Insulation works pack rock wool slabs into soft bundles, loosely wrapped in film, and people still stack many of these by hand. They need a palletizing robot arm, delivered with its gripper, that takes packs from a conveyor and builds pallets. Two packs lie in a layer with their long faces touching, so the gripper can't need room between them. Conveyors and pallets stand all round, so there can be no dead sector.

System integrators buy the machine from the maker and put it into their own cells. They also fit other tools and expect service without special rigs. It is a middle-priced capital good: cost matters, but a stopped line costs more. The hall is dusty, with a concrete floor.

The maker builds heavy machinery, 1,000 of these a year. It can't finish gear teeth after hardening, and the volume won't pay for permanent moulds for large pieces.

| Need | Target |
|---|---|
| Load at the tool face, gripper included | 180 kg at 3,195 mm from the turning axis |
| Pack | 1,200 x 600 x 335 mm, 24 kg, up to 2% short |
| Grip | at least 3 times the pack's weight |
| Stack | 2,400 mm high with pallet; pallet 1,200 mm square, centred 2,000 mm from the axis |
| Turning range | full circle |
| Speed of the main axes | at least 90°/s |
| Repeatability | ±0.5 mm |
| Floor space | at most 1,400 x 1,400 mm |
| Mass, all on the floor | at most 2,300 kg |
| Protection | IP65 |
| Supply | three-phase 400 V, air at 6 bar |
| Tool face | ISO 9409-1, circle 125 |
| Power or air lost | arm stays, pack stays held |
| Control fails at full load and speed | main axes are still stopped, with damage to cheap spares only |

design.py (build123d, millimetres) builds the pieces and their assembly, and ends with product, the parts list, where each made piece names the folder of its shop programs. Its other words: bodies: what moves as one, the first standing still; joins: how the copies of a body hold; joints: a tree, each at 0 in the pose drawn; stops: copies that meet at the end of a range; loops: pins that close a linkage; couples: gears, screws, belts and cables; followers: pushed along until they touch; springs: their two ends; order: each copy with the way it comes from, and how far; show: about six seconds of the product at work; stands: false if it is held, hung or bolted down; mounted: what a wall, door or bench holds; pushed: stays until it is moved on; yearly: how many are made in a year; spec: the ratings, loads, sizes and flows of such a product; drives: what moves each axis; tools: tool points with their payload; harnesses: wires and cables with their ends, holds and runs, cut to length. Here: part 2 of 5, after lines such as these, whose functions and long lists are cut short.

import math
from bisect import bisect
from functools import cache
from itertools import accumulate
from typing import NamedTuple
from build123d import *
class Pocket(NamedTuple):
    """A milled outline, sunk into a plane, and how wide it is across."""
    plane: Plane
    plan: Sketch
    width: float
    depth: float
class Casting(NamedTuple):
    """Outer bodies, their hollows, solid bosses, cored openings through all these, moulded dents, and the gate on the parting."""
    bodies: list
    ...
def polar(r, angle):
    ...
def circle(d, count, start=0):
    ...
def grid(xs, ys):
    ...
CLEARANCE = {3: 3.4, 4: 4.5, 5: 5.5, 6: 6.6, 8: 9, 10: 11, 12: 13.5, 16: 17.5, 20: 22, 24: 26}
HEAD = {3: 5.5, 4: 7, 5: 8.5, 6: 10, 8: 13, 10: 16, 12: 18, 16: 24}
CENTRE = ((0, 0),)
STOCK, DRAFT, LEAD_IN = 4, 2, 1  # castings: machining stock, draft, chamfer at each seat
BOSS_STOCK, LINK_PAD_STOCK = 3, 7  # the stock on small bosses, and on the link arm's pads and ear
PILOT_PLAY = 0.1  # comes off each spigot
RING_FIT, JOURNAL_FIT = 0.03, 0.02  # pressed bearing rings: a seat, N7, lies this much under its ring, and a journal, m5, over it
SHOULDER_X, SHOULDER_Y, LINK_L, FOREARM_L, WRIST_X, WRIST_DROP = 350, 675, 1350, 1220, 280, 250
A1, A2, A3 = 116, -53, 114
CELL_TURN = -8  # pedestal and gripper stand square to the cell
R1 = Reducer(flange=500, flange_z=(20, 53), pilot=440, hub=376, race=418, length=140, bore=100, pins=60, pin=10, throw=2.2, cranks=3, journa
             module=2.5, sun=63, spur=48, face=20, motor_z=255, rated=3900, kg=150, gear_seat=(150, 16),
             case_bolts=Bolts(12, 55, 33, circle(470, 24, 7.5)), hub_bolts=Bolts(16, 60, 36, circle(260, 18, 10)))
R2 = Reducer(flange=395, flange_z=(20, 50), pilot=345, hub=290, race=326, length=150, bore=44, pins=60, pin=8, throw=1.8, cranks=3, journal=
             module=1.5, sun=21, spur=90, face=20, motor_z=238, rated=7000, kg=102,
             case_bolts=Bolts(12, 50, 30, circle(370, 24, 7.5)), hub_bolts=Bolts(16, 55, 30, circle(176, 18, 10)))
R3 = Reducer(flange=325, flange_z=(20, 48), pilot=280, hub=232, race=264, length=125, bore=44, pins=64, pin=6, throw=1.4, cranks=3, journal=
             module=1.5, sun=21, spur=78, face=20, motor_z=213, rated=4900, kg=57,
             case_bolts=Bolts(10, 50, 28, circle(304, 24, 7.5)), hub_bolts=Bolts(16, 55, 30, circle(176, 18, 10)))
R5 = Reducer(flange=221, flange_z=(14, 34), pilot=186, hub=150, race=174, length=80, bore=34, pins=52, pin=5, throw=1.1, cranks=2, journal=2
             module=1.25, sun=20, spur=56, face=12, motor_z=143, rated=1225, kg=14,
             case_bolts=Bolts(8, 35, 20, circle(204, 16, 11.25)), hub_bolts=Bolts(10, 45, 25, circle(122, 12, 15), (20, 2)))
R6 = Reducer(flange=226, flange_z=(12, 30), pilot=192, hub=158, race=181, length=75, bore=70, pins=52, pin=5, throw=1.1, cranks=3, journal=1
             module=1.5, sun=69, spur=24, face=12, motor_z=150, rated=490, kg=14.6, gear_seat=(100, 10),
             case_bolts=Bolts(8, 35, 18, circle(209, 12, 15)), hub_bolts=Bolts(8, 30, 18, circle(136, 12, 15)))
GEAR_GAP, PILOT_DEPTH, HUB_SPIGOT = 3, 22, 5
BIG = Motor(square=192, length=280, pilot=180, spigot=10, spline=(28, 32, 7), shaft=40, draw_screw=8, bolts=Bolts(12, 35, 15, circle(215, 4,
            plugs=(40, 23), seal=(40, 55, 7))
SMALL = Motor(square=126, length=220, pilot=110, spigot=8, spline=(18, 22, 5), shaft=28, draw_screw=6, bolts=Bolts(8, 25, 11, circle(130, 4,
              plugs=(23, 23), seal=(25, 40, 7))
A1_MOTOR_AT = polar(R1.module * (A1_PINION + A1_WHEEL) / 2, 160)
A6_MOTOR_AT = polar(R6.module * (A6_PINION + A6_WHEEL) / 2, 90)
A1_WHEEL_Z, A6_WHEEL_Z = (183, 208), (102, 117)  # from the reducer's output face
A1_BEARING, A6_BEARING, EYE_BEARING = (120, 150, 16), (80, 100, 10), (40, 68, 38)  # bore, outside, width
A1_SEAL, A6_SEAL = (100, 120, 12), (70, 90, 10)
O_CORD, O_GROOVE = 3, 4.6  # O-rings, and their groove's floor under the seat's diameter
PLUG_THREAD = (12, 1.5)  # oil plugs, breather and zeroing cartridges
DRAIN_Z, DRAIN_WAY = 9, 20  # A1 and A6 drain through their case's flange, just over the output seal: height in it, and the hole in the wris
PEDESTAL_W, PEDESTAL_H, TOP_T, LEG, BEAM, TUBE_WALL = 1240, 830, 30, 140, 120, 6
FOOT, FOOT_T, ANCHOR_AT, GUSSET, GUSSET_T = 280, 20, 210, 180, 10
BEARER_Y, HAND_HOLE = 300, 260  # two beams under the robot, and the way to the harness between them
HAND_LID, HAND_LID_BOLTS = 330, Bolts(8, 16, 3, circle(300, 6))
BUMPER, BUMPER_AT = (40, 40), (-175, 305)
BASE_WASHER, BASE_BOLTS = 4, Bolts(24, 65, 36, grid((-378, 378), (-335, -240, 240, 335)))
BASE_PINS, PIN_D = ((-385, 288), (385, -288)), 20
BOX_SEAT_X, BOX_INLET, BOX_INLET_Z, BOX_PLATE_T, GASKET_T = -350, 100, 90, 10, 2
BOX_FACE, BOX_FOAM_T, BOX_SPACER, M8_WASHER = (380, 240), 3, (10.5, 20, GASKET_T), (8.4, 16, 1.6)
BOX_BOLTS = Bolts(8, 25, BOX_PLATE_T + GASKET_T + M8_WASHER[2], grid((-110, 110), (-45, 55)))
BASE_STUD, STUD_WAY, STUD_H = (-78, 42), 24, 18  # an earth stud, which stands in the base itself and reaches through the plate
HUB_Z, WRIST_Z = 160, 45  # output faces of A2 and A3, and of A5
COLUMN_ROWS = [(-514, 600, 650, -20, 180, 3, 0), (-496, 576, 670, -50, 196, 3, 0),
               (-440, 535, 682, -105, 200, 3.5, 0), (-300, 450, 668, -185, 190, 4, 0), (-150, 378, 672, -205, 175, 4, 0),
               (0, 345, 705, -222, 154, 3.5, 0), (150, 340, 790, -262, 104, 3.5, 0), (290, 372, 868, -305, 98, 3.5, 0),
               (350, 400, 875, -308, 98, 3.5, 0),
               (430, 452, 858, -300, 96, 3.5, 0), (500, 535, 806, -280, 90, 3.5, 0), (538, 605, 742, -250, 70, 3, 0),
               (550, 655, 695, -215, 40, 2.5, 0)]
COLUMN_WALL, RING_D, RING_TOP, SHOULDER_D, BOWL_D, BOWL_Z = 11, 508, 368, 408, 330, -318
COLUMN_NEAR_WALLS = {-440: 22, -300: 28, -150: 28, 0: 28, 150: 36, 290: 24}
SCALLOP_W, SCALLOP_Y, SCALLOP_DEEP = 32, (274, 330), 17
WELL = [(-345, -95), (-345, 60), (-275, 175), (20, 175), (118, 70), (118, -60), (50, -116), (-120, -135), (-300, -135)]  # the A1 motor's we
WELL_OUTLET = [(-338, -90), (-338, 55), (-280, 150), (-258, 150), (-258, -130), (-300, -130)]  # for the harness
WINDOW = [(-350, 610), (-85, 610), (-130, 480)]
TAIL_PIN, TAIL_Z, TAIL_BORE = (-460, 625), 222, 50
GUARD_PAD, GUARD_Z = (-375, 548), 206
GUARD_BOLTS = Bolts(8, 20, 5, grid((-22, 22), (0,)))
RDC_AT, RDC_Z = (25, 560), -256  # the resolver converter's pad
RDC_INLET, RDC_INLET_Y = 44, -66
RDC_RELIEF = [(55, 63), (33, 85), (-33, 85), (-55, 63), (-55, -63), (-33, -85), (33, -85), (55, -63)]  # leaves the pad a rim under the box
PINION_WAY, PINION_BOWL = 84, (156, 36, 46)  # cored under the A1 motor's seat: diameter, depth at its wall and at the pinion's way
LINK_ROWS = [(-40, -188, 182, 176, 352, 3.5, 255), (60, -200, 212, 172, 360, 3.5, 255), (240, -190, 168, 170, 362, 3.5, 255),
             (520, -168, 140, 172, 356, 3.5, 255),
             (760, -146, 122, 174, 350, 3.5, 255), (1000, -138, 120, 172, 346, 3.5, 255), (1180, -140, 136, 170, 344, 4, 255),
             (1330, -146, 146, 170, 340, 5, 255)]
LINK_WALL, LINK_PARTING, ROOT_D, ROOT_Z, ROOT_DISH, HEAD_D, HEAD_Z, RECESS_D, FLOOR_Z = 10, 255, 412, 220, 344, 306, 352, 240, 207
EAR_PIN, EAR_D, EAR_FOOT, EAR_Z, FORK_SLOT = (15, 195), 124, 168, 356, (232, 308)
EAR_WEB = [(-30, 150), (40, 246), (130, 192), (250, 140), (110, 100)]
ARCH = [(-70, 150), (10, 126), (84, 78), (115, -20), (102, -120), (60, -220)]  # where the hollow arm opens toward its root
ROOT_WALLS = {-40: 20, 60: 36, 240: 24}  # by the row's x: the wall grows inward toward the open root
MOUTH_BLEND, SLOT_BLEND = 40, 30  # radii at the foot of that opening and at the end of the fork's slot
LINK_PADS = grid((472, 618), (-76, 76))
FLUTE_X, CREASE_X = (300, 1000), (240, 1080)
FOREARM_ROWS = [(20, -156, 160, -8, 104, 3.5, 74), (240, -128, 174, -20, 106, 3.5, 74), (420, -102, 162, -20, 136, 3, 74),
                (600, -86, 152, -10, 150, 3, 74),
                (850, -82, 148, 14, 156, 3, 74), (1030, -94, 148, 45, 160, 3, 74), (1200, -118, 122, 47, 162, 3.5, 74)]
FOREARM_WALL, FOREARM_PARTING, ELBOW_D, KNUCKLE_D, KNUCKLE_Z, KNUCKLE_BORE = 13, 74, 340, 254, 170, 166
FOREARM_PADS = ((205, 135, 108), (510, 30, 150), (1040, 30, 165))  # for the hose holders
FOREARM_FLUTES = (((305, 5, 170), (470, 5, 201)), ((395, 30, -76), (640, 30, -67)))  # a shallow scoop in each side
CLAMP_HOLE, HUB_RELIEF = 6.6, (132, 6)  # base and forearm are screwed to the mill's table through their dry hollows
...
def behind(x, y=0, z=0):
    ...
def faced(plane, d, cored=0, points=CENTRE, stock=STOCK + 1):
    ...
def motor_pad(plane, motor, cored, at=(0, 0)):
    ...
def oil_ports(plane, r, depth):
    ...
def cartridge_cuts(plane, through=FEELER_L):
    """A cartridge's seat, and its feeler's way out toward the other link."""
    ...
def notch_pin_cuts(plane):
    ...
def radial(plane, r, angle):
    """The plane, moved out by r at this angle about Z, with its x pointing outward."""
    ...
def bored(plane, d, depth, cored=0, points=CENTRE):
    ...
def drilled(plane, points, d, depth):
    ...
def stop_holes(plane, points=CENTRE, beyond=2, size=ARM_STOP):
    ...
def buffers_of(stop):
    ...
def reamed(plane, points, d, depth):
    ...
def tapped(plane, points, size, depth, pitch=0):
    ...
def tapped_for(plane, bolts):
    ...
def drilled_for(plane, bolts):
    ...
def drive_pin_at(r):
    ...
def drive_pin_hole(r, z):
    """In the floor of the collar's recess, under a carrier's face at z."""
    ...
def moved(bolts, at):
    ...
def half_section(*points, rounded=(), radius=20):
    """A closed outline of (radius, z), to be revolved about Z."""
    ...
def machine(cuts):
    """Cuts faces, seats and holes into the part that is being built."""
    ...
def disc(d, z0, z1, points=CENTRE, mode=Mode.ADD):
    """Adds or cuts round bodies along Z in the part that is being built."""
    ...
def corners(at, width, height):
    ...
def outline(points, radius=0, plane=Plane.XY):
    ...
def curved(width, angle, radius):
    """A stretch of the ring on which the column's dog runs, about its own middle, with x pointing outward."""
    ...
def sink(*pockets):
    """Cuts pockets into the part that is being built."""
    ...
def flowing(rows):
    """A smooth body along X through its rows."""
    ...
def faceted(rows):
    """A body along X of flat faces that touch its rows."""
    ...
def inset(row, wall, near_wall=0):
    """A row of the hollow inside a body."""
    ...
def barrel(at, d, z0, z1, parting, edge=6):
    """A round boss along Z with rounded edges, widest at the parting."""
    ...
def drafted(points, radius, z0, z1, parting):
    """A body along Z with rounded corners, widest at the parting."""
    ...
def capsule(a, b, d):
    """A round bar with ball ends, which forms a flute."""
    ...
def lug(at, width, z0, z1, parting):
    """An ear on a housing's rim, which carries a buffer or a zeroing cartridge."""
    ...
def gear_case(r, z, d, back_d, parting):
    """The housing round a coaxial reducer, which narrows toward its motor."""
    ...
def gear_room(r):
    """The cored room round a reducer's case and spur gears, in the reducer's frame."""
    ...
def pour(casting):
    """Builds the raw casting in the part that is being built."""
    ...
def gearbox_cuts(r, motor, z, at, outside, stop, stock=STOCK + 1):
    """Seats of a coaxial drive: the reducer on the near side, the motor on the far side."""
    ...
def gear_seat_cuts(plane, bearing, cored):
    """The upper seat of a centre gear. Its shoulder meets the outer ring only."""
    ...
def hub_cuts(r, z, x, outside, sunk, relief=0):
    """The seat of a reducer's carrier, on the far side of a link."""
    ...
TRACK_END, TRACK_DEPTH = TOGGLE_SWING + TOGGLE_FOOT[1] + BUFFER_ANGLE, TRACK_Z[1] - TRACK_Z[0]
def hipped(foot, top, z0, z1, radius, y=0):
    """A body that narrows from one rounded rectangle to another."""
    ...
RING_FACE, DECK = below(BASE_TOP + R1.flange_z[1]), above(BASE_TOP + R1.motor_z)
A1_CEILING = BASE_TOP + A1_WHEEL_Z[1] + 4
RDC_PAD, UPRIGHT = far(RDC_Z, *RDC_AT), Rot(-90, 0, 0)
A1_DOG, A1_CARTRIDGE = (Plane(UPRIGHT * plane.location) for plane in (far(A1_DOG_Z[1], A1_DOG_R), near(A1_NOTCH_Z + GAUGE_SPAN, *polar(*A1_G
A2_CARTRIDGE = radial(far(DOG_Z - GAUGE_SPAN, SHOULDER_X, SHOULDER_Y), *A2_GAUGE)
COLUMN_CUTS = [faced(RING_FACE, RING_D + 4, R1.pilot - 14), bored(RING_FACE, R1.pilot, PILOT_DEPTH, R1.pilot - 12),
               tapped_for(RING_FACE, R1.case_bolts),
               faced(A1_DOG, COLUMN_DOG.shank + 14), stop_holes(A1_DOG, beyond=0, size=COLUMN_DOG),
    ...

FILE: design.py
@cache
def column_casting():
    shoulder, ear = (SHOULDER_X, SHOULDER_Y), A1_CARTRIDGE.origin.Y + STOCK
    foot, deck, ring, pilot = RING_FACE.origin.Y - STOCK, DECK.origin.Y + STOCK - 1, RING_D / 2, R1.pilot / 2
    with BuildPart() as drum:
        roof = [(ring, RING_TOP - 14), (ring - 12, RING_TOP + 4), (175, A1_CEILING + 18)]
        revolve(half_section((0, foot), (ring, foot), *roof, (150, deck), (0, deck), rounded=roof), Axis.Z)
        with BuildSketch(near(RING_TOP + 14, *A1_MOTOR_AT)):
            RectangleRounded(BIG.square + 4, BIG.square + 4, 24)
        extrude(amount=deck - RING_TOP - 14)
        with BuildSketch(radial(near(ear), A1_GAUGE[0] - 20, A1_GAUGE[1])):  # the cartridge's ear
            RectangleRounded(GAUGE_EAR + 40, GAUGE_EAR, 0.4 * GAUGE_EAR)
        extrude(amount=-32 - STOCK)
    with BuildPart() as bowl:
        way, wall, (brim, floor) = PINION_WAY / 2, PINION_BOWL[0] / 2, [DECK.origin.Y - depth for depth in PINION_BOWL[1:]]
        revolve(half_section((0, RING_TOP - 20), (way, RING_TOP - 20), (way, floor), (wall, brim), (wall, deck + 20), (0, deck + 20),
                             rounded=[(wall, brim)], radius=8), Axis.Z)
    with BuildPart() as gears:  # room for the A1 reducer, the centre gear and the pinion
        revolve(half_section((0, foot - 50), (pilot - STOCK - 1, foot - 50), (pilot - STOCK, foot + PILOT_DEPTH - 4),
                             (pilot + 2, foot + PILOT_DEPTH + STOCK), (pilot + 4, RING_TOP - 12),
                             (152, A1_CEILING - 8), (148, A1_CEILING + 8), (100, A1_CEILING + 18), (88, A1_CEILING - STOCK), (53, A1_CEILING - STOCK),
                             (53, deck + 20), (0, deck + 20)), Axis.Z)
        add(Pos(*A1_MOTOR_AT) * bowl.part)
    with BuildPart() as scallops:  # one over each screw; the cartridge stands in a shorter one
        for angle in (7.5 + 15 * k for k in range(-12, 12)):
            floor = ear if angle == A1_GAUGE[1] else SCALLOP_Y[0]
            with BuildSketch(radial(near(floor), ring, angle)):
                RectangleRounded(2 * SCALLOP_DEEP, SCALLOP_W, 9)
            extrude(amount=SCALLOP_Y[1] - floor)
    with BuildPart() as well:
        extrude(outline(WELL, 30, near(deck)), 380)
        extrude(outline(WELL_OUTLET, 10, near(deck - 30)), 40)
    with BuildPart() as pad:  # for the converter box
        add(drafted(corners(RDC_AT, 144, 204), 16, RDC_Z - STOCK, -150, 0))
        add(Pos(*RDC_AT) * drafted(RDC_RELIEF, 12, RDC_Z - 2 * STOCK, -140, BOWL_Z), mode=Mode.SUBTRACT)
    face, back = HUB_Z - R2.flange_z[1], HUB_Z - R2.motor_z - STOCK
    bodies = [flowing(COLUMN_ROWS), barrel(shoulder, BOWL_D + 46, BOWL_Z, -100, 0, 10), pad.part]
    core = [inset(row, COLUMN_WALL, COLUMN_NEAR_WALLS.get(row[0], COLUMN_WALL)) for row in COLUMN_ROWS[1:-2]]
    hollows = [faceted(core)]  # the core has flat faces
    bosses = [UPRIGHT * drum.part, Pos(*shoulder) * gear_case(R2, HUB_Z, SHOULDER_D, 290, 0),
              *[Pos(*shoulder) * lug(at, SHOULDER_DOG.boss, face - SHOULDER_STOP.depth - 12, face + 2, 0) for at in buffers_of(A2_STOP)],
              drafted(corners((A1_DOG_R - 12, A1_DOG_Z[1] - STOCK + DOG_EAR[1] / 2), COLUMN_DOG.boss + 24, DOG_EAR[1]), 14,
                      -DOG_EAR[0] / 2, DOG_EAR[0] / 2, 0),
              Pos(*shoulder) * lug(polar(A2_GAUGE[0] - 14, A2_GAUGE[1]), GAUGE_EAR + 28, A2_CARTRIDGE.origin.Z - STOCK, face - 2, 0),
              barrel(TAIL_PIN, 92, 146, TAIL_Z + STOCK, 0), barrel(GUARD_PAD, 76, 160, GUARD_Z, 0, 3),
              drafted(corners(NAME_PAD, PAD_PLATE[0] + 10, PAD_PLATE[1] + 10), 12, 160, NAME_PAD_Z, 0),
              drafted(corners((TRUNK_HOLD[0], TRUNK_HOLD[1] + (TRUNK_EAR[0] - TRUNK_EAR[1]) / 2), *TRUNK_EAR[:2]), 14, TRUNK_HOLD_Z,
                      TRUNK_HOLD_Z + TRUNK_EAR[2], 0)]
    openings = [UPRIGHT * gears.part, UPRIGHT * well.part, Pos(*shoulder, HUB_Z) * FLIP * gear_room(R2),
                barrel(shoulder, BOWL_D + 16, BOWL_Z - 50, back, 0),
                drafted(WINDOW, 22, -270, 250, 0), UPRIGHT * scallops.part, barrel(TAIL_PIN, TAIL_BORE - 5, 130, TAIL_Z + 30, 0, 2),
                A1_DOG * barrel((0, 0), COLUMN_DOG.shank - 5, STOCK - COLUMN_DOG.depth, 20, 20, 2),
                barrel((RDC_AT[0], RDC_AT[1] + RDC_INLET_Y), RDC_INLET + 6, RDC_Z - 20, RDC_Z + 70, 0, 2)]
    return Casting(bodies, hollows, bosses, openings, [], near(0, SHOULDER_X + SHOULDER_D / 2 + 1, SHOULDER_Y))


def make_column():
    with BuildPart() as column:
        pour(column_casting())
        machine(COLUMN_CUTS)
    return column.part


# ---------------------------------------------------------------- link arm
LINK_DOGS = {dog: radial(far(DOG_Z, x), stop.r, stop.dog) for dog, x, stop in ((SHOULDER_DOG, 0, A2_STOP), (ELBOW_DOG, LINK_L, A3_STOP))}
LINK_NOTCHES = [radial(far(DOG_Z), A2_GAUGE[0], A2_GAUGE[1] + ZERO_A2), radial(far(DOG_Z, LINK_L), A3_GAUGE[0], A3_GAUGE[1] - ZERO_A3)]
LINK_CUTS = [*[cut for dog, seat in LINK_DOGS.items() for cut in (faced(seat, dog.boss), stop_holes(seat, size=dog))],
             *[cut for seat in LINK_NOTCHES for cut in notch_pin_cuts(seat)],
             *hub_cuts(R2, HUB_Z, 0, R2.hub + 40, 18, HUB_RELIEF[0]), *hub_cuts(R3, HUB_Z, LINK_L, R3.hub + 36, 18, HUB_RELIEF[0]),
             bored(near(EAR_Z, *EAR_PIN), 50, 52),
             faced(far(172, *EAR_PIN), 52), drilled(far(172, *EAR_PIN), CENTRE, EYE_BEARING[0] - 0.8, FORK_SLOT[0] - 170),
             bored(far(172, *EAR_PIN), EYE_BEARING[0] + 3, 39, EYE_BEARING[0] - 1),
             reamed(near(FORK_SLOT[0] + 1, *EAR_PIN), CENTRE, EYE_BEARING[0], 23),
             tapped_for(near(EAR_Z, *EAR_PIN), KEEPER_BOLTS), faced(near(LINK_PAD_Z), 34, points=LINK_PADS, stock=8),
             tapped(near(LINK_PAD_Z), LINK_PADS, 10, 14)]
KEEPER_RECESS = Pocket(Plane((*EAR_PIN, EAR_Z + 8), (*polar(1, KEEPER_TURN), 0), (0, 0, 1)), outline(corners((0, 0), *KEEPER_ROOM), 31), KEEPER_ROOM[1], 8)
HUB_FLOORS = [Plane((x, 0, FLOOR_Z), (*polar(1, turn), 0), (0, 0, 1)) for x, turn in zip((0, LINK_L), HUB_COVER_TURNS)]
LINK_HOLES = [tapped(floor, HUB_COVER_BOLTS.points, HUB_COVER_BOLTS.size, FLOOR_Z - HUB_Z - 3) for floor in HUB_FLOORS]


@cache
def link_casting():
    low, head = HUB_Z - HUB_SPIGOT - STOCK, (LINK_L, 0)
    bosses = [barrel((0, 0), ROOT_D, HUB_Z + 13, ROOT_Z, LINK_PARTING), barrel((0, 0), R2.hub + 40, low, HUB_Z + 30, LINK_PARTING, 3),
              barrel(head, HEAD_D, HUB_Z + 4, HEAD_Z, LINK_PARTING, 16), barrel(head, R3.hub + 36, low, HUB_Z + 10, LINK_PARTING, 3),
              barrel(EAR_PIN, EAR_D, EAR_FOOT, EAR_Z + LINK_PAD_STOCK, LINK_PARTING), drafted(EAR_WEB, 12, 176, EAR_Z - 8, LINK_PARTING),
              *[barrel((seat.origin.X, seat.origin.Y), dog.boss, DOG_Z - STOCK, DOG_Z + dog.depth + 9, LINK_PARTING, 3) for dog, seat in LINK_DOGS.items()],
              *[barrel((seat.origin.X, seat.origin.Y), GAUGE_EAR, DOG_Z - STOCK, DOG_Z + 28, LINK_PARTING, 3) for seat in LINK_NOTCHES],
              *[barrel(at, 32, LINK_PAD_Z - 26, LINK_PAD_Z + LINK_PAD_STOCK, 0, 2) for at in LINK_PADS]]
    with BuildPart() as mouth:
        with BuildSketch(near(ROOT_Z - 1)):
            with BuildLine():
                Spline(*ARCH)
                Polyline(ARCH[-1], (-230, ARCH[-1][1]), (-230, ARCH[0][1]), ARCH[0])
            make_face()
        extrude(amount=170)
        fillet(mouth.edges().filter_by(GeomType.BSPLINE).sort_by(Axis.Z)[0], MOUTH_BLEND)
    with BuildPart() as slot:  # for the counterbalance's rod eye
        extrude(outline([(-90, 60), (130, 60), (210, 290), (-90, 290)], 0, near(FORK_SLOT[0])), FORK_SLOT[1] - FORK_SLOT[0])
        fillet(slot.faces().sort_by(Axis.X)[-1].edges().filter_by(Plane.XY), SLOT_BLEND)
    dish = barrel((0, 0), ROOT_DISH, FLOOR_Z, ROOT_Z + 5, LINK_PARTING)
    recess = barrel(head, RECESS_D, FLOOR_Z, HEAD_Z + 40, HEAD_Z + 40)
    way = capsule((LINK_L - 220, 15, 268), (LINK_L - 80, 15, 278), 104)
    core_hole = barrel((LINK_CORE_X, 0), CORE_HOLE, 130, 200, LINK_PARTING)
    flutes = [capsule((FLUTE_X[0], -12, 404), (FLUTE_X[1], -12, 389), 100),
              *[capsule((x, -66, z), (x, 42, z), 70) for x, z in zip(CREASE_X, (391, 374))]]
    reliefs = [barrel((x, 0), HUB_RELIEF[0], low - 10, HUB_Z + HUB_RELIEF[1], 0, 3) for x in (0, LINK_L)]
    dog_holes = [seat * barrel((0, 0), dog.shank - 5, STOCK - dog.depth, 20, 20, 3) for dog, seat in LINK_DOGS.items()]  # cast with stock for boring
    with BuildPart() as hollow:
        add(flowing([inset(row, ROOT_WALLS.get(row[0], LINK_WALL), LINK_WALL + 6) for row in LINK_ROWS]))
        for dog, seat in LINK_DOGS.items():
            web = [tuple(seat.from_local_coords(corner))[:2] for corner in corners((-dog.boss / 2, 0), dog.boss, DOG_WEB)]
            for plan, top in ((corners((seat.origin.X, 0), DOG_RIB, 2 * ROOT_D), 5), (web, 3)):
                add(drafted(plan, 6, DOG_Z, DOG_Z + dog.depth + top, 0), mode=Mode.SUBTRACT, clean=False)
    return Casting([flowing(LINK_ROWS)], [hollow.part], bosses,
                   [mouth.part, slot.part, dish, recess, way, core_hole], flutes + reliefs + dog_holes,
                   near(LINK_PARTING, LINK_L + HEAD_D / 2 + 1))


def make_link_arm():
    with BuildPart() as link:
        pour(link_casting())
        sink(KEEPER_RECESS)
        machine(LINK_CUTS + LINK_HOLES)
    return link.part


# ---------------------------------------------------------------- forearm
A3_CARTRIDGE = radial(far(DOG_Z - GAUGE_SPAN), *A3_GAUGE)
A5_NOTCH = radial(far(WRIST_Z - 2, FOREARM_L), A5_GAUGE[0], A5_GAUGE[1] + ZERO_A2 + ZERO_A3)
FOREARM_CUTS = [*gearbox_cuts(R3, BIG, HUB_Z, (0, 0), ELBOW_D, A3_STOP), *hub_cuts(R5, WRIST_Z, FOREARM_L, R5.hub + 26, 5),
                *cartridge_cuts(A3_CARTRIDGE), *notch_pin_cuts(A5_NOTCH),
                faced(near(KNUCKLE_Z - 2, FOREARM_L), KNUCKLE_COVER + 2, KNUCKLE_BORE - 10),
                tapped_for(near(KNUCKLE_Z - 2, FOREARM_L), KNUCKLE_BOLTS),
                *[cut for x, y, z in FOREARM_PADS for cut in (faced(near(z, x, y), 40), tapped(near(z, x, y), CENTRE, 8, 17))]]
FOREARM_HOLES = [drilled(side, grid((560, 720, 880), (0,)), CLAMP_HOLE, 60) for side in (near(160, 0, 30), far(-18, 0, 30))]


@cache
def forearm_casting():
    face, knuckle = HUB_Z - R3.flange_z[1], (FOREARM_L, 0)
    bosses = [gear_case(R3, HUB_Z, ELBOW_D, 276, FOREARM_PARTING),
              *[lug(at, ELBOW_DOG.boss + 8, face - 62, face + 2, FOREARM_PARTING) for at in buffers_of(A3_STOP)],
              lug(polar(*A3_GAUGE), GAUGE_EAR, FOREARM_PARTING - 0.5, face - 3, FOREARM_PARTING),
              barrel(knuckle, KNUCKLE_D, WRIST_Z - 1, KNUCKLE_Z, FOREARM_PARTING, 12),
              barrel(knuckle, R5.hub + 26, WRIST_Z - HUB_SPIGOT - STOCK, WRIST_Z + 5, FOREARM_PARTING, 2),
              Pos(*knuckle) * barrel(polar(A5_STOP.r, A5_STOP.dog), A5_DOG_D, WRIST_Z - A5_DOG_H, WRIST_Z + 11, FOREARM_PARTING),
              barrel((A5_NOTCH.origin.X, A5_NOTCH.origin.Y), GAUGE_EAR, A5_NOTCH.origin.Z - BOSS_STOCK, WRIST_Z + 22, FOREARM_PARTING, 2),
              *[barrel((x, y), 38, z - 28, z + BOSS_STOCK, 0, 2) for x, y, z in FOREARM_PADS]]
    openings = [Pos(0, 0, HUB_Z) * FLIP * gear_room(R3),
                barrel(knuckle, KNUCKLE_BORE, WRIST_Z + R5.hub_bolts.grip + 3, KNUCKLE_Z + 40, KNUCKLE_Z + 40, 4),
                capsule((FOREARM_L - 170, 10, 110), (FOREARM_L - 50, 10, 110), 62),
                barrel((FOREARM_CORE_X, 24), CORE_HOLE + 20, -65, 30, FOREARM_PARTING)]
    return Casting([flowing(FOREARM_ROWS)], [flowing([inset(row, FOREARM_WALL) for row in FOREARM_ROWS])], bosses, openings,
                   [capsule(*ends, 120) for ends in FOREARM_FLUTES], near(FOREARM_PARTING, FOREARM_L + KNUCKLE_D / 2 + 1))


def make_forearm():
    with BuildPart() as forearm:
        pour(forearm_casting())
        machine(FOREARM_CUTS + FOREARM_HOLES)
    return forearm.part


# ---------------------------------------------------------------- wrist
A6_Y = BARREL_Y[1] - R6.motor_z  # the A6 reducer's output face
SKIRT, A6_FACE, A6_CEILING = (below(y, WRIST_X) for y in (BARREL_Y[0], A6_Y + R6.flange_z[1], A6_Y + A6_WHEEL_Z[1] + 4))
WRIST_TOP, WRIST_HOLDERS = above(BARREL_Y[1], WRIST_X), ((20, -100), (-95, 45))
A5_CARTRIDGE = radial(far(A5_NOTCH.origin.Z - GAUGE_SPAN), *A5_GAUGE)
A6_CARTRIDGE = near(FLANGE_RIM / 2 + FEELER_GAP + FEELER_L, WRIST_X, A6_GAUGE_Y)
WRIST_CUTS = [*gearbox_cuts(R5, SMALL, WRIST_Z, (0, 0), SWING_D, A5_STOP, 14),
              faced(SKIRT, BARREL_D + 4, R6.pilot - 14), faced(A6_FACE, R6.flange + 4, R6.pilot - 14, stock=A6_FACE.origin.Y - BARREL_Y[0]),
              bored(A6_FACE, R6.pilot, PILOT_DEPTH, R6.pilot - 12), tapped_for(A6_FACE, R6.case_bolts),
              faced(A6_CEILING, A6_BEARING[1] + 24, 80), *gear_seat_cuts(A6_CEILING, A6_BEARING, 80),
              faced(WRIST_TOP, 172, 80), bored(WRIST_TOP, A6_SEAL[1], A6_SEAL[2], 80), *motor_pad(WRIST_TOP, SMALL, 52, A6_MOTOR_AT),
              *oil_ports(WRIST_TOP, R6, 32)[1:], tapped(WRIST_TOP.offset(3), WRIST_HOLDERS, 8, 17), tapped_for(WRIST_TOP, FEED_BOLT),
              *cartridge_cuts(A5_CARTRIDGE, FEELER_L + 2), *cartridge_cuts(A6_CARTRIDGE)[:2],
              drilled(far(-BARREL_D / 2, WRIST_X, A6_Y + R6.flange_z[0] + DRAIN_Z), CENTRE, DRAIN_WAY, 15)]


@cache
def wrist_casting():
    face, upright = WRIST_Z - R5.flange_z[1], Pos(WRIST_X, 0) * Rot(-90, 0, 0)
    foot, top, seat, ceiling, pilot = BARREL_Y[0] - STOCK, BARREL_Y[1] + 3, A6_FACE.origin.Y, A6_CEILING.origin.Y, R6.pilot / 2
    with BuildPart() as drum:
        disc(BARREL_D, foot, top)
    with BuildPart() as shelf:  # under the A6 motor
        for width, reach, y in ((96, 146, top - 84), (SMALL.square + 6, 178, top)):
            with BuildSketch(near(y, 0, reach / 2)):
                RectangleRounded(width, reach, 20)
        loft()
    with BuildPart() as gears:
        revolve(half_section((0, foot - 40), (pilot - STOCK - 1, foot - 40), (pilot - STOCK, seat + PILOT_DEPTH - 8), (pilot + 2, seat + PILOT_DEPTH),
                             (pilot + 4, seat + 34),
                             (pilot + 14, seat + 44), (pilot + 14, ceiling - 8), (pilot, ceiling + 3), (62, ceiling + 3), (56, ceiling - 3),
                             (42, ceiling - 3), (42, top + 30), (0, top + 30)), Axis.Z)
        disc(56, ceiling - 31, top + 30, (A6_MOTOR_AT,))
        disc(BARREL_D + 6, top, top + 66)
    bosses = [gear_case(R5, WRIST_Z, SWING_D, 192, 0), upright * drum.part, upright * shelf.part,
              *[lug(at, WRIST_STOP.buffer + 6, -38, face + 2, 0) for at in buffers_of(A5_STOP)],
              lug(polar(*A5_GAUGE), GAUGE_EAR, A5_CARTRIDGE.origin.Z - 2, 0, 0)]
    return Casting([flowing(WRIST_ROWS)], [], bosses, [Pos(0, 0, WRIST_Z) * FLIP * gear_room(R5), upright * gears.part],
                   [drafted(WRIST_POCKET, 10, -100, -14, -110)],
                   Plane((-SWING_D / 2 - 1, 0, 0), (-1, 0, 0), (0, 0, -1)))


def make_wrist_housing():
    with BuildPart() as wrist:
        pour(wrist_casting())
        machine(WRIST_CUTS)
    return wrist.part


# ---------------------------------------------------------------- gears, tubes and the tool flange
def stepped(start, *steps, edge=0.5, inside=False):
    """A turned wall as (radius, z) from steps of (diameter, end), chamfered at both ends."""
    wall, z = [], start
    for d, end in steps:
        wall += [(d / 2, z), (d / 2, end)]
        z = end
    (r0, z0), (r1, z1), lead = wall[0], wall[-1], edge if inside else -edge
    return [(r0 + lead, z0), (r0, z0 + edge), *wall[1:-1], (r1, z1 - edge), (r1 + lead, z1)]


def turned(outer, inner=None):
    return half_section(*outer, *reversed(inner or [(0, outer[0][1]), (0, outer[-1][1])]))


def groove(outer_d, inner_d, z0, z1):
    revolve(half_section((inner_d / 2, z0), (outer_d / 2 + 1, z0), (outer_d / 2 + 1, z1), (inner_d / 2, z1)), Axis.Z, mode=Mode.SUBTRACT)


def gear_outline(module, teeth, z):
    """Involute teeth of 20 degrees, one of them on +X."""
    pitch = module * teeth / 2
    base, root, tip = pitch * math.cos(math.radians(20)), pitch - 1.25 * module, pitch + module
    involute = lambda r: math.tan(math.acos(base / r)) - math.acos(base / r)
    half = lambda r: math.degrees(module * (math.pi / 2 - BACKLASH) / (2 * pitch) + involute(pitch) - involute(max(r, base)))
    foot, edges = max(base, root), []
    for k in range(teeth):
        at = lambda r, side, ahead=0: polar(r, 360 * (k + ahead) / teeth + side * half(r))
        for side in (-1, 1):
            edges += [Edge.make_line(at(root, side), at(foot, side))] if foot > root else []
            edges.append(Edge.make_three_point_arc(*[at(r, side) for r in (foot, (foot + tip) / 2, tip)]))
        edges += [Edge.make_line(at(tip, -1), at(tip, 1)), Edge.make_line(at(root, 1), at(root, -1, 1))]
    return Pos(0, 0, z) * Face(Wire(edges))


def spline_outline(motor, fit, z):
    """ISO 14, six straight splines, centred on the minor diameter."""
    minor, major, width = (size + off for size, off in zip(motor.spline, fit))
    with BuildSketch(near(z)) as sketch:
        with PolarLocations(0, 3, angular_range=180):
            Rectangle(major + 2, width)
        Circle(major / 2, mode=Mode.INTERSECT)
        Circle(minor / 2)
    return sketch.sketch


def spline_length(motor):
    return motor.shaft - motor.spigot - 2


def spline_relief(motor):
    """The groove at the bottom of a pinion's socket, in which the slotting broach runs out: diameter, from, to."""
    return motor.spline[1] + 0.6, spline_length(motor), spline_length(motor) + 4

def pinion_walls(name):
    r, motor, teeth, hub, (z0, z1) = PINIONS[name]
    socket, neck = spline_relief(motor)[2], math.floor(r.module * (teeth - 2.5) - 0.5)
    steps = [(hub, socket + 4), (neck, z0)] if neck < hub else [(hub, z0)]
    return stepped(0, *steps, (r.module * (teeth + 2), z1)), stepped(0, (motor.spline[0], socket), (CLEARANCE[motor.draw_screw], z1),
                                                                     inside=True)[:-2] + [(CLEARANCE[motor.draw_screw] / 2, z1)]


@cache
def make_pinion(name):
    r, motor, teeth, hub, (z0, z1) = PINIONS[name]
    with BuildPart() as hobbed:
        extrude(gear_outline(r.module, teeth, z0), z1 - z0, dir=(0, 0, 1))
        disc(hub + 2, 0, z0)
    with BuildPart() as pinion:
        revolve(turned(*pinion_walls(name)), Axis.Z)
        add(hobbed.part, mode=Mode.INTERSECT)
        disc(*spline_relief(motor), mode=Mode.SUBTRACT)
        extrude(spline_outline(motor, SPLINE_HUB, 0), spline_length(motor) + 1, mode=Mode.SUBTRACT)
    return pinion.part


def sun_z(r):
    return r.length + GEAR_GAP - 1, r.length + GEAR_GAP + r.face


def gear_neck(r):
    return math.floor(r.module * (r.sun - 3))


def wheel_seat(r):
    return OFFSET_STAGE[r][2][0] + 10


def key_seat(r):
    """The floor of the key's pocket, with x along the gear's axis."""
    return Plane((wheel_seat(r) / 2 - KEY_DEPTHS[0], 0, sum(OFFSET_STAGE[r][1]) / 2 + 0.5), (0, 0, 1), (1, 0, 0))


def centre_gear_walls(r):
    _, (w0, w1), (journal, _, width) = OFFSET_STAGE[r]
    (s0, s1), end = sun_z(r), w1 + 4 + width
    outer = stepped(r.length - width, (journal + JOURNAL_FIT, r.length), (journal + 6, s0), (r.module * (r.sun + 2), s1), (gear_neck(r), w0),
                    (wheel_seat(r) + WHEEL_FIT, w1 + 2), (journal + 6, w1 + 4), (journal + JOURNAL_FIT, end))
    return outer, stepped(r.length - width, (r.bore + 2, end), inside=True)


def make_centre_gear(r):
    (outer, inner), (s0, s1) = centre_gear_walls(r), sun_z(r)
    with BuildPart() as gear:
        revolve(turned([(min(radius, gear_neck(r) / 2 + 0.1), z) for radius, z in outer], inner), Axis.Z)
        extrude(gear_outline(r.module, r.sun, s0), s1 - s0, dir=(0, 0, 1))
        disc(r.bore + 2, 0, r.motor_z, mode=Mode.SUBTRACT)
        with BuildSketch(key_seat(r)):
            SlotOverall(WHEEL_KEY[2], WHEEL_KEY[0])
        extrude(amount=WHEEL_KEY[1], mode=Mode.SUBTRACT)
    return gear.part


def wheel_walls(r):
    teeth, (w0, w1), _ = OFFSET_STAGE[r]
    return [(r.module * (teeth + 2) / 2, z) for z in (w0, w1)], stepped(w0, (wheel_seat(r), w1), edge=1, inside=True)


def make_wheel(r):
    teeth, (w0, w1), _ = OFFSET_STAGE[r]
    with BuildPart() as wheel:
        extrude(gear_outline(r.module, teeth, w0), w1 - w0, dir=(0, 0, 1))
        revolve(turned(wheel_walls(r)[1]), Axis.Z, mode=Mode.SUBTRACT)
        Box(wheel_seat(r) / 2 + KEY_DEPTHS[1], WHEEL_KEY[0], w1, align=(Align.MIN, Align.CENTER, Align.MIN), mode=Mode.SUBTRACT)
    return wheel.part


@cache
def make_wheel_key():
    with BuildPart() as key:
        with BuildSketch():
            SlotOverall(WHEEL_KEY[2], WHEEL_KEY[0])
        extrude(amount=WHEEL_KEY[1])
        chamfer(key.edges().filter_by(Plane.XY), 0.3)
    return key.part


def cable_tube_walls(r):
    collar, thick = COLLAR[r]
    return stepped(-thick, (collar - 0.2, 0), (r.bore, r.motor_z + 6), edge=1), stepped(-thick, (r.bore - 2 * TUBE_T, r.motor_z + 6), edge=2,
                                                                                        inside=True)


TUBE_GROOVE = (O_GROOVE, 8, 12)  # under the diameter, from, to


def collar_hole(r):
    return drilled(far(-COLLAR[r][1]), (drive_pin_at(r),), DRIVE_PIN[0] + 0.3, COLLAR[r][1] + 1)


def make_cable_tube(r):
    with BuildPart() as tube:
        revolve(turned(*cable_tube_walls(r)), Axis.Z)
        groove(r.bore, r.bore - TUBE_GROOVE[0], *TUBE_GROOVE[1:])
        machine([collar_hole(r)])
    return tube.part


FLANGE_WALLS = (stepped(0, (FLANGE_D, 14), (FLANGE_RIM, FLANGE_T + 7), edge=1),
                stepped(0, (FLANGE_PILOT, 8), (FLANGE_BORE, FLANGE_T - COLLAR[R6][1]), (COLLAR[R6][0], FLANGE_T), (R6.hub, FLANGE_T + 7), edge=1,
                        inside=True))
FLANGE_CUTS = [faced(far(FLANGE_T - R6.hub_bolts.grip), 15, points=R6.hub_bolts.points, stock=FLANGE_T - R6.hub_bolts.grip),
               drilled_for(far(FLANGE_T - R6.hub_bolts.grip), R6.hub_bolts), tapped_for(far(0), TOOL_BOLTS),
               reamed(far(0), ((DOWEL_AT[0], -DOWEL_AT[1]),), DOWEL_D, 13)]
FLANGE_NOTCH = Plane((0, -FLANGE_RIM / 2, FLANGE_T), (0, 0, 1), (0, -1, 0))


def notch(plane):
    """Cuts a zeroing notch of 90 degrees along a plane's x, in the part that is being built."""
    vee = [(0, -NOTCH_DEPTH), (2 * NOTCH_DEPTH, NOTCH_DEPTH), (-2 * NOTCH_DEPTH, NOTCH_DEPTH)]
    extrude(outline(vee, 0, Plane(plane.origin, plane.y_dir, plane.x_dir)), 20, both=True, mode=Mode.SUBTRACT)


def make_tool_flange():
    with BuildPart() as flange:
        revolve(turned(*FLANGE_WALLS), Axis.Z)
        machine([*FLANGE_CUTS, drive_pin_hole(R6, FLANGE_T)])
        notch(FLANGE_NOTCH)
    return flange.part


def make_cover(d, bolts, centre_hole=0):
    with BuildPart() as cover:
        disc(d, 0, bolts.grip)
        disc(CLEARANCE[bolts.size], 0, bolts.grip, bolts.points, Mode.SUBTRACT)
        if centre_hole:
            disc(centre_hole, 0, bolts.grip, mode=Mode.SUBTRACT)
    return cover.part


def make_plate(size, bolts, thick, corner, centre_hole=0):
    with BuildPart() as plate:
        with BuildSketch():
            RectangleRounded(*size, corner)
            for joint in bolts:
                with Locations(*joint.points):
                    Circle(CLEARANCE[joint.size] / 2, mode=Mode.SUBTRACT)
            if centre_hole:
                Circle(centre_hole / 2, mode=Mode.SUBTRACT)
        extrude(amount=thick)
    return plate.part


COLUMN_DOG_WALL = stepped(-COLUMN_DOG.depth, (COLUMN_DOG.shank + STOP_FIT, A1_DOG_Z[1] - A1_DOG_Z[0]), edge=1)  # plain, with no notch where it bends
NOTCH_PIN_WALL = stepped(-NOTCH_SHANK[1], (NOTCH_SHANK[0] + 0.03, 0), NOTCH_PIN, edge=1)


def make_stop_toggle():
    with BuildPart() as toggle:
        for width, angle, height in (TOGGLE_FOOT, TOGGLE_NOSE):
            extrude(curved(width, angle, 3), height)
        fillet(toggle.faces().filter_by(Plane.XY).sort_by(Axis.Z)[1].inner_wires()[0].edges(), TOGGLE_BLEND)
    return toggle.part


def make_track_cover():
    """Holds the toggle's foot down. Its slot lets the nose run on until a buffer is flat."""
    with BuildPart() as cover:
        with BuildSketch():
            add(curved(*TRACK_COVER, 12))
            add(curved(TOGGLE_NOSE[0] + 3, TRACK_END - TOGGLE_FOOT[1] + TOGGLE_NOSE[1], 4), mode=Mode.SUBTRACT)
        extrude(amount=TRACK_BOLTS.grip)
        disc(CLEARANCE[TRACK_BOLTS.size], 0, TRACK_BOLTS.grip, TRACK_BOLTS.points, Mode.SUBTRACT)
    return cover.part


@cache
def make_toggle_buffer():
    with BuildPart() as rod:
        disc(TOGGLE_BUFFER[0], 0, TOGGLE_BUFFER[1])
    return rod.part


def make_bumper():
    with BuildPart() as bumper:
        disc(BUMPER[0], 0, BUMPER[1])
        fillet(bumper.edges().sort_by(Axis.Z)[-1], 12)
        disc(8, -12, 0)
    return bumper.part


def stop_pin_wall(size):
    return stepped(-size.depth, (size.shank + STOP_FIT, 0), (size.body, BUFFER_H), (size.head, BUFFER_H + 4), edge=1)


@cache
def make_stop_pin(size):
    with BuildPart() as pin:
        revolve(turned(stop_pin_wall(size)), Axis.Z)
    return pin.part


def dog_wall(size):
    return stepped(-size.depth, (size.shank + STOP_FIT, 0), (size.body, DOG_H), edge=1)


def make_stop_dog(wall):
    with BuildPart() as dog:
        revolve(turned(wall), Axis.Z)
    return dog.part


@cache
def make_notch_pin():
    """Pressed in with its notch pointing at the joint's axis."""
    with BuildPart() as pin:
        revolve(turned(NOTCH_PIN_WALL), Axis.Z)
        notch(near(NOTCH_PIN[1]))
    return pin.part


def make_pad_plate():
    return make_plate(PAD_PLATE, [PAD_BOLTS], PAD_BOLTS.grip, 6)


# ---------------------------------------------------------------- counterbalance
RING_T, EYE_T = EYE_BEARING[2], EYE_BEARING[2] - 1  # an eye and its outer ring are narrower than the inner ring
EYE_GUARD = 78  # the tail pin's collar and cap, which the rear eye can't pass
BARREL_L, BARREL_R, END_L = BALANCER_X[1] - BALANCER_X[0], BALANCER_D / 2 - 0.02, BALANCER_X[0] - BARREL_END_X
BARREL_WALLS = ([(BARREL_R - WELD_BEVEL[0], 0), (BARREL_R, WELD_BEVEL[1]), *stepped(0, (2 * BARREL_R, BARREL_L), edge=1)[2:]],
                [(BALANCER_BORE / 2 + 0.2, 0), (BALANCER_BORE / 2, 0.2), (BALANCER_BORE / 2, BARREL_L - 3), (BALANCER_BORE / 2 + 1, BARREL_L)])
BARREL_END_WALL = [*stepped(0, (2 * BARREL_R, END_L))[:2], (BARREL_R, END_L - WELD_BEVEL[1]), (BARREL_R - WELD_BEVEL[0], END_L),
                   *stepped(0, (2 * BARREL_R, END_L), (BALANCER_BORE - 0.2, END_L + 6), edge=1)[3:]]
BREATHER = ahead(BARREL_R - 1.5, 0, 11)  # the room behind the piston breathes through a filter
VENT_CUTS = [faced(BREATHER, 20), tapped(BREATHER, CENTRE, PLUG_THREAD[0], 13, PLUG_THREAD[1]), drilled(near(END_L + 6), ((24, 0),), 6, END_L - 5)]
ROD_L, ROD_LEAD = ROD_X[1] - ROD_X[0], (1.5, 4)  # the gland's seals go on over a cone of 20 degrees
ROD_WALL = [*stepped(-32, (ROD_THREAD[0], 0), (ROD_D, ROD_L), edge=1.5)[:4], (ROD_D / 2, ROD_L - ROD_LEAD[1]),
            *stepped(0, (ROD_D - 2 * ROD_LEAD[0], ROD_L), (ROD_THREAD[0], ROD_L + 34), edge=1.5)[2:]]
RELIEF = (21, 5)  # of the rod's threads: diameter, width
PISTON_WALL, PISTON_GROOVE = stepped(0, (BALANCER_BORE - 0.4, PISTON_L), edge=1), (53, 22, 30)
STRIP_GROOVES = ((58, 6, 15.7), (58, 36.3, 46))  # for guide strips ISO 10766
PISTON_THREAD = tapped(near(PISTON_L), CENTRE, ROD_THREAD[0], 35, ROD_THREAD[1])  # blind, so that no oil passes along it
# From the oil outward: a guide bush, the seal in a closed groove ISO 5597, and a wiper. Diameter, from, to.
BUSH_SEAT, SEAL_GROOVE, WIPER_SEAT = (34, -20, 0), (40, 10, 18), (40, 28, 35)
GLAND_NOSE, CUFF, CUFF_STRETCH = 50, (2.5, 11), 0.6  # the bellows' cuffs: wall and length, and how much their seats widen them
GLAND_WALLS = (stepped(BUSH_SEAT[1], (BALANCER_BORE + 1 - PILOT_PLAY, 0), (BLOCK_W - 2, 15), (GLAND_NOSE, WIPER_SEAT[2]), edge=1),
               stepped(BUSH_SEAT[1], BUSH_SEAT[::2], (ROD_D + 0.3, WIPER_SEAT[1]), WIPER_SEAT[::2], inside=True))
BACK_UP_T = 1.4  # a ring on the air side keeps the gland's O-ring out of the spigot's gap
GLAND_GROOVE, GLAND_CUTS = (BALANCER_BORE + 1 - O_GROOVE, -12, -8 + BACK_UP_T), [drilled_for(near(15), GLAND_BOLTS)]
TAIL_PIN_WALL = stepped(TAIL_Z - 70, (TAIL_BORE + 0.07, TAIL_Z), (EYE_GUARD, BALANCER_Z - RING_T / 2 - 1), (48, BALANCER_Z - RING_T / 2),
                        (EYE_BEARING[0] - 0.01, BALANCER_Z + RING_T / 2), edge=1)
EAR_PIN_WALL = stepped(204, (EYE_BEARING[0] - 0.03, BALANCER_Z + RING_T / 2), (50 - 0.03, EAR_Z), edge=1)
SPACER_WALLS = (stepped(0, (50, BALANCER_Z - RING_T / 2 - FORK_SLOT[0])),
                stepped(0, (EYE_BEARING[0] + 0.3, BALANCER_Z - RING_T / 2 - FORK_SLOT[0]), inside=True))
EYE_BORE = bored(near(EYE_T / 2), EYE_BEARING[1] - RING_FIT, EYE_T + 0.5)
ROD_EYE_CUTS = [EYE_BORE, tapped(behind(ROD_X[1]), CENTRE, ROD_THREAD[0], 38, ROD_THREAD[1])]
GAUGE_PORT, VALVE_PORT = behind(-BLOCK_ARM[1] / 2, GAUGE_Y, GALLERY_Z), behind(-BLOCK_W / 2, VALVE_Y + 4, GALLERY_Z)
GALLERY_ENDS = (above(BLOCK_ARM[0] / 2, 0, GALLERY_Z), below(-BLOCK_ARM[0] / 2, 0, GALLERY_Z))
ACCUMULATOR_PORTS = grid((0,), (-ACCUMULATOR_Y, ACCUMULATOR_Y))
BLOCK_CUTS = [bored(near(BLOCK_L), BALANCER_BORE + 1, BLOCK_L - 9), tapped_for(near(BLOCK_L), GLAND_BOLTS),
              bored(far(0), BALANCER_D, BALANCER_X[1] - BLOCK_X), tapped(far(0), ACCUMULATOR_PORTS, 18, 15, 1.5),
              drilled(far(0), ACCUMULATOR_PORTS, 8, GALLERY_Z),
              *[cut for end in GALLERY_ENDS for cut in (tapped(end, CENTRE, PLUG_THREAD[0], 14, PLUG_THREAD[1]), drilled(end, CENTRE, 10, 106))],
              tapped(GAUGE_PORT, CENTRE, PLUG_THREAD[0], 16, PLUG_THREAD[1]),
              tapped(VALVE_PORT, CENTRE, PLUG_THREAD[0], 12, PLUG_THREAD[1]), drilled(VALVE_PORT, CENTRE, 5, BLOCK_W / 2)]


def grease_cuts(top):
    return [tapped(near(top), CENTRE, 8, 8, 1), drilled(near(top), CENTRE, 7, top - BALANCER_Z + 2),
            drilled(ahead(EYE_BEARING[0] / 2, 0, BALANCER_Z), CENTRE, 4, EYE_BEARING[0] / 2)]


EAR_PIN_CUTS = grease_cuts(EAR_Z)
TAIL_PIN_CUTS = [*grease_cuts(TAIL_PIN_WALL[-1][1]), tapped_for(near(TAIL_PIN_WALL[-1][1]), PIN_CAP_BOLTS)]


def make_balancer_barrel():
    with BuildPart() as tube:
        revolve(turned(*BARREL_WALLS), Axis.Z)
    return tube.part


def make_barrel_end():
    with BuildPart() as end:
        revolve(turned(BARREL_END_WALL), Axis.Z)
        machine(VENT_CUTS)
    return end.part


def make_rear_eye():
    """Welded all round with a throat of 8."""
    with BuildPart() as eye:
        with BuildSketch() as plan:
            add(outline(REAR_EYE))
            fillet(plan.vertices().filter_by_position(Axis.X, -100, 1), 28)
            fillet(plan.vertices().filter_by_position(Axis.X, 47, 49), 18)
        extrude(amount=EYE_T / 2, both=True)
        machine([EYE_BORE])
    return eye.part


def rod_eye_outline():
    with BuildSketch() as plan:
        Circle(ROD_EYE_D / 2)
        Rectangle(-ROD_X[1], ROD_EYE_NECK, align=(Align.MAX, Align.CENTER))
        fillet(plan.vertices().filter_by_position(Axis.X, -ROD_EYE_D / 2, 0), 30)
    return plan.sketch


def make_rod_eye():
    with BuildPart() as eye:
        extrude(rod_eye_outline(), EYE_T / 2, both=True)
        with BuildSketch(ahead(ROD_X[1])):
            Circle(ROD_EYE_NECK)
            Circle(CUFF_SEAT[0] / 2, mode=Mode.SUBTRACT)
        extrude(amount=CUFF_SEAT[1], mode=Mode.SUBTRACT)
        machine(ROD_EYE_CUTS)
    return eye.part


def make_balancer_head():
    with BuildPart() as block:
        with BuildSketch() as plan:
            RectangleRounded(BLOCK_W, BLOCK_W + 8, 6)
            RectangleRounded(BLOCK_ARM[1], BLOCK_ARM[0], 6)
            fillet(plan.vertices().filter_by(lambda v: abs(v.X) < BLOCK_ARM[1] / 2 + 1 and abs(v.Y) < BLOCK_W), 18)
        extrude(amount=BLOCK_L)
        machine(BLOCK_CUTS)
    return block.part


def make_gland():
    with BuildPart() as gland:
        revolve(turned(*GLAND_WALLS), Axis.Z)
        groove(BALANCER_BORE + 1, *GLAND_GROOVE)
        disc(*SEAL_GROOVE, mode=Mode.SUBTRACT)
        machine(GLAND_CUTS)
    return gland.part


def make_piston():
    with BuildPart() as piston:
        revolve(turned(PISTON_WALL), Axis.Z)
        for size in (PISTON_GROOVE, *STRIP_GROOVES):
            groove(BALANCER_BORE, *size)
        machine([PISTON_THREAD])
    return piston.part


def make_piston_rod():
    with BuildPart() as rod:
        revolve(turned(ROD_WALL), Axis.Z)
        for z in (-RELIEF[1], ROD_L):
            groove(ROD_THREAD[0], RELIEF[0], z, z + RELIEF[1])
    return rod.part


def make_tail_pin():
    with BuildPart() as pin:
        revolve(turned(TAIL_PIN_WALL), Axis.Z)
        machine(TAIL_PIN_CUTS)
    return pin.part


def make_ear_pin():
    with BuildPart() as pin:
        revolve(turned(EAR_PIN_WALL), Axis.Z)
        machine(EAR_PIN_CUTS)
    return pin.part


def make_eye_spacer():
    """Faced to suit the cast fork when it is fitted."""
    with BuildPart() as spacer:
        revolve(turned(*SPACER_WALLS), Axis.Z)
    return spacer.part


def make_pin_keeper():
    return make_plate(KEEPER, [KEEPER_BOLTS._replace(points=circle(76, 2))], KEEPER_BOLTS.grip, 20, 13)


def make_pin_cap():
    return make_cover(EYE_GUARD, PIN_CAP_BOLTS, 12)


# ---------------------------------------------------------------- sheet metal
def bent(points, thick, plane):
    """The section of a sheet along its middle line, bent at an inside radius of 1.5 thicknesses."""
    with BuildSketch(plane) as sketch:
        with BuildLine():
            FilletPolyline(*points, radius=2 * thick)
        trace(line_width=thick)
    return sketch.sketch


def make_hose_guard():
    t, (x0, x1), edge = GUARD_T, GUARD_X, GUARD_SHIELD[0][1]
    path = [(GUARD_TOP, GUARD_Z + t / 2), (GUARD_WEB, GUARD_Z + t / 2), (GUARD_WEB, GUARD_OUT + t / 2), (edge, GUARD_OUT + t / 2)]
    with BuildPart() as guard:
        extrude(bent(path, t, Plane.YZ.offset(x0)), x1 - x0, dir=(1, 0, 0))
        extrude(outline(GUARD_SHIELD, 6, near(GUARD_OUT)), t, dir=(0, 0, 1))
        disc(CLEARANCE[8], GUARD_Z, GUARD_Z + t, moved(GUARD_BOLTS, GUARD_PAD).points, Mode.SUBTRACT)
        disc(CLEARANCE[8], GUARD_OUT, GUARD_OUT + t, (GUARD_HOLD,), Mode.SUBTRACT)
    return guard.part


# ---------------------------------------------------------------- junction box
BOX_PLATE, RIM_Z = (BOX_W + 2 * BOX_RIM[0], BOX_H + 2 * BOX_RIM[0]), BOX_PLATE_T + GASKET_T
BOX_PLATE_CUTS = [tapped(near(BOX_PLATE_T), bolts.points, bolts.size, BOX_PLATE_T + 2)
                  for bolts in (BOX_SCREWS, ENTRY_BOLTS, moved(EARTH_BAR_BOLTS, EARTH_BAR_AT))]
RIM_HOLES = drilled(near(RIM_Z + BOX_RIM[1]), BOX_SCREWS.points, CLEARANCE[BOX_SCREWS.size], BOX_RIM[1] + 4)
PANEL_CUTS = [drilled(near(BOX_DEPTH), points, d, BOX_T + 1)
              for points, d in ((moved(SOCKET_BOLTS, MOTOR_SOCKET).points, CLEARANCE[4]), ((DATA_SOCKET, TOOL_SOCKET, AIR_INLET), BULKHEAD_D + 0.5),
                                ((EARTH_STUD,), CLEARANCE[8]))]


def make_box_plate(cuts=BOX_PLATE_CUTS):
    with BuildPart() as plate:
        extrude(outline(corners((0, BOX_V), *BOX_PLATE), 24), BOX_PLATE_T)
        disc(ENTRY_D, 0, BOX_PLATE_T, mode=Mode.SUBTRACT)
        disc(CLEARANCE[BOX_BOLTS.size], 0, BOX_PLATE_T, BOX_BOLTS.points, Mode.SUBTRACT)
        disc(STUD_WAY, 0, BOX_PLATE_T, (BASE_STUD,), Mode.SUBTRACT)
        machine(cuts)
    return plate.part


def make_box_gasket():
    with BuildPart() as gasket:
        add(make_plate((280, 150), [], BOX_FOAM_T, 10, ENTRY_D + 2))
        disc(BOX_SPACER[1] + 0.4, 0, BOX_FOAM_T, BOX_BOLTS.points, Mode.SUBTRACT)
        disc(STUD_WAY, 0, BOX_FOAM_T, (BASE_STUD,), Mode.SUBTRACT)
    return gasket.part


def make_cover_gasket():
    with BuildPart() as gasket:
        with BuildSketch(near(0, 0, BOX_V)):
            RectangleRounded(*BOX_PLATE, 24)
            RectangleRounded(BOX_W - 2 * BOX_WALL[0], BOX_H - 2 * BOX_WALL[0], 9, mode=Mode.SUBTRACT)
        extrude(amount=GASKET_T)
        disc(CLEARANCE[BOX_SCREWS.size], 0, GASKET_T, BOX_SCREWS.points, Mode.SUBTRACT)
    return gasket.part


@cache
def box_cover_casting():
    parting = RIM_Z - 2
    rim = drafted(corners((0, BOX_V), *BOX_PLATE), 24, parting, RIM_Z + BOX_RIM[1], 0)
    sizes = [(BOX_W, BOX_H), (BOX_W - BOX_TAPER, BOX_H - BOX_TAPER)]
    hood = hipped(*sizes, parting, BOX_DEPTH, 14, BOX_V)
    room = hipped(*[(w - 2 * wall, h - 2 * wall) for (w, h), wall in zip(sizes, BOX_WALL)], parting, BOX_DEPTH - BOX_T, 10, BOX_V)
    return Casting([rim, hood], [], [], [room], [], near(parting, BOX_PLATE[0] / 2 + 1, BOX_V + 50))


def make_box_cover():
    with BuildPart() as cover:
        pour(box_cover_casting())
        split(bisect_by=far(RIM_Z), keep=Keep.BOTTOM)  # the sealing face
        extrude(outline(corners(MOTOR_SOCKET, *MOTOR_CUTOUT), 4, near(BOX_DEPTH)), -BOX_T, mode=Mode.SUBTRACT)
        machine([RIM_HOLES, *PANEL_CUTS])
    return cover.part


# ---------------------------------------------------------------- pedestal
LEG_L, BEAM_L, BEARER_L = PEDESTAL_H - TOP_T - FOOT_T, PEDESTAL_W - 2 * LEG, PEDESTAL_W - LEG - BEAM
TOP_FACE = Plane((0, 0, TOP_T), (*polar(1, A1 - CELL_TURN), 0), (0, 0, 1))
TOP_CUTS = [tapped(TOP_FACE, BASE_BOLTS.points, BASE_BOLTS.size, TOP_T), reamed(TOP_FACE, BASE_PINS, PIN_D, TOP_T)]
HAND_LID_HOLES = tapped_for(far(0), HAND_LID_BOLTS)
LOCATING_PIN_WALL = stepped(-22, (PIN_D + 0.04, -1), (PIN_D - 1, 2), (PIN_D - 0.06, 26), edge=2)
PIN_DIAMOND = [(8, 0), (0, 12), (-8, 0), (0, -12)]  # leaves two lands of 3, which take up 0.2 either way in the holes' distance


@cache
def make_tube(side, length):
    with BuildPart() as tube:
        with BuildSketch():
            RectangleRounded(side, side, 10)
            RectangleRounded(side - 2 * TUBE_WALL, side - 2 * TUBE_WALL, 10 - TUBE_WALL, mode=Mode.SUBTRACT)
        extrude(amount=length / 2, both=True)
        machine([tube_vent(side)])
    return tube.part


def tube_vent(side):
    return drilled(ahead(side / 2), CENTRE, 6, TUBE_WALL + 1)


def make_top_plate(cuts=(*TOP_CUTS, HAND_LID_HOLES)):
    with BuildPart() as plate:
        with BuildSketch():
            RectangleRounded(PEDESTAL_W + 10, PEDESTAL_W + 10, 12)
            Circle(HAND_HOLE / 2, mode=Mode.SUBTRACT)
        extrude(amount=TOP_T)
        machine(cuts)
    return plate.part


@cache
def make_foot_plate():
    with BuildPart() as plate:
        extrude(outline([(-10, -10), (FOOT, -10), (FOOT, FOOT), (-10, FOOT)], 12), FOOT_T)
        disc(CLEARANCE[20], 0, FOOT_T, ((ANCHOR_AT, ANCHOR_AT),), Mode.SUBTRACT)
    return plate.part


@cache
def make_gusset():
    with BuildPart() as gusset:
        extrude(outline([(12, 0), (GUSSET, 0), (GUSSET, 10), (10, GUSSET), (0, GUSSET), (0, 12)]), GUSSET_T)
    return gusset.part


def make_locating_pin(flatted=False):
    with BuildPart() as pin:
        revolve(turned(LOCATING_PIN_WALL), Axis.Z)
        if flatted:
            with BuildSketch(near(1)):
                Circle(PIN_D)
                Polygon(*PIN_DIAMOND, mode=Mode.SUBTRACT)
            extrude(amount=30, mode=Mode.SUBTRACT)
    return pin.part


# ---------------------------------------------------------------- gripper
RAIL_SIDE = Plane((PROFILE / 2, 0, 0), (0, 0, -1), (1, 0, 0))
# The screws' heads pass the slot's lips and bear on its floor.
RAIL_CUTS = [drilled(RAIL_SIDE, FRAME_BOLTS.points, CLEARANCE[12], PROFILE + 1), drilled(RAIL_SIDE, FRAME_BOLTS.points, HEAD[12] + 1, SLOT[1] + 1)]
MEMBER_L = 2 * RAIL_Y - PROFILE
ADAPTER_CUTS = [bored(near(0), FLANGE_PILOT, 8), drilled(near(0), CENTRE, FLANGE_BORE + 10, ADAPTER[2] + 0.5), drilled_for(near(0), TOOL_BOLTS),
                reamed(near(0), (DOWEL_AT,), DOWEL_D, 12),
                *[tapped_for(side, FRAME_BOLTS._replace(points=grid((-ADAPTER_SCREW_X, ADAPTER_SCREW_X), (0,))))
                  for side in (above(ADAPTER[1] / 2, 0, -20), below(-ADAPTER[1] / 2, 0, -20))],
                tapped(far(-ADAPTER[2], GRIPPER_HOLD_X), CENTRE, 8, 16),
                *[tapped_for(end, MOUNT_BOLTS) for end in (ahead(ADAPTER[0] / 2, AIR_Y, AIR_Z), behind(-ADAPTER[0] / 2, -AIR_Y, AIR_Z))]]
CENTRING_WALLS = (stepped(-8, (FLANGE_PILOT - PILOT_PLAY, 7.8), edge=1), stepped(-8, (FLANGE_BORE, 7.8), edge=2, inside=True))
CARRIAGE_POINTS = tuple(point for y in (-RAIL_Y, RAIL_Y) for point in moved(CARRIAGE_BOLTS, (CARRIAGE_X, y)).points)
SLIDE_CUTS = [faced(far(-CARRIAGE_BOLTS.grip), 13, points=CARRIAGE_POINTS, stock=SLIDE_T - CARRIAGE_BOLTS.grip),
              drilled(far(-CARRIAGE_BOLTS.grip), CARRIAGE_POINTS, CLEARANCE[6], 6),
              tapped(far(-SLIDE_T), JAW_BOLTS.points, JAW_BOLTS.size, SLIDE_T + 3), drilled_for(far(-SLIDE_T, LUG_X, AIR_Y), LUG_BOLTS)]
MOUNT_CUTS = [bored(near(MOUNT[2]), 40.2, 5), drilled_for(near(MOUNT[2]), CYLINDER_BOLTS), drilled_for(near(MOUNT[2]), MOUNT_BOLTS)]
LUG_CUTS = [tapped_for(far(0), LUG_BOLTS), drilled_for(ahead(LUG[0] / 2, 0, AIR_Z - SLIDE_Z), PUSH_BOLT)]
# The cylinders stand on their rear caps, outside the adapter, and leave the way to the flange's screws free
AIR_FRONT_X = ADAPTER[0] / 2 + MOUNT[2] + AIR_BODY
AIR_ROD_X = AIR_FRONT_X + 37  # the shoulder of the cylinder's rod, drawn in
PUSH_ROD_D, PUSH_ROD_L = 25, [LUG_X - LUG[0] / 2 - AIR_ROD_X - reserve for reserve in JAW_RESERVE]
JAW_X = PACK[0] / 2 + JAW_PAD[2]


def profile_cores(cells):
    return [(0, PROFILE * (k - (cells - 1) / 2)) for k in range(cells)]
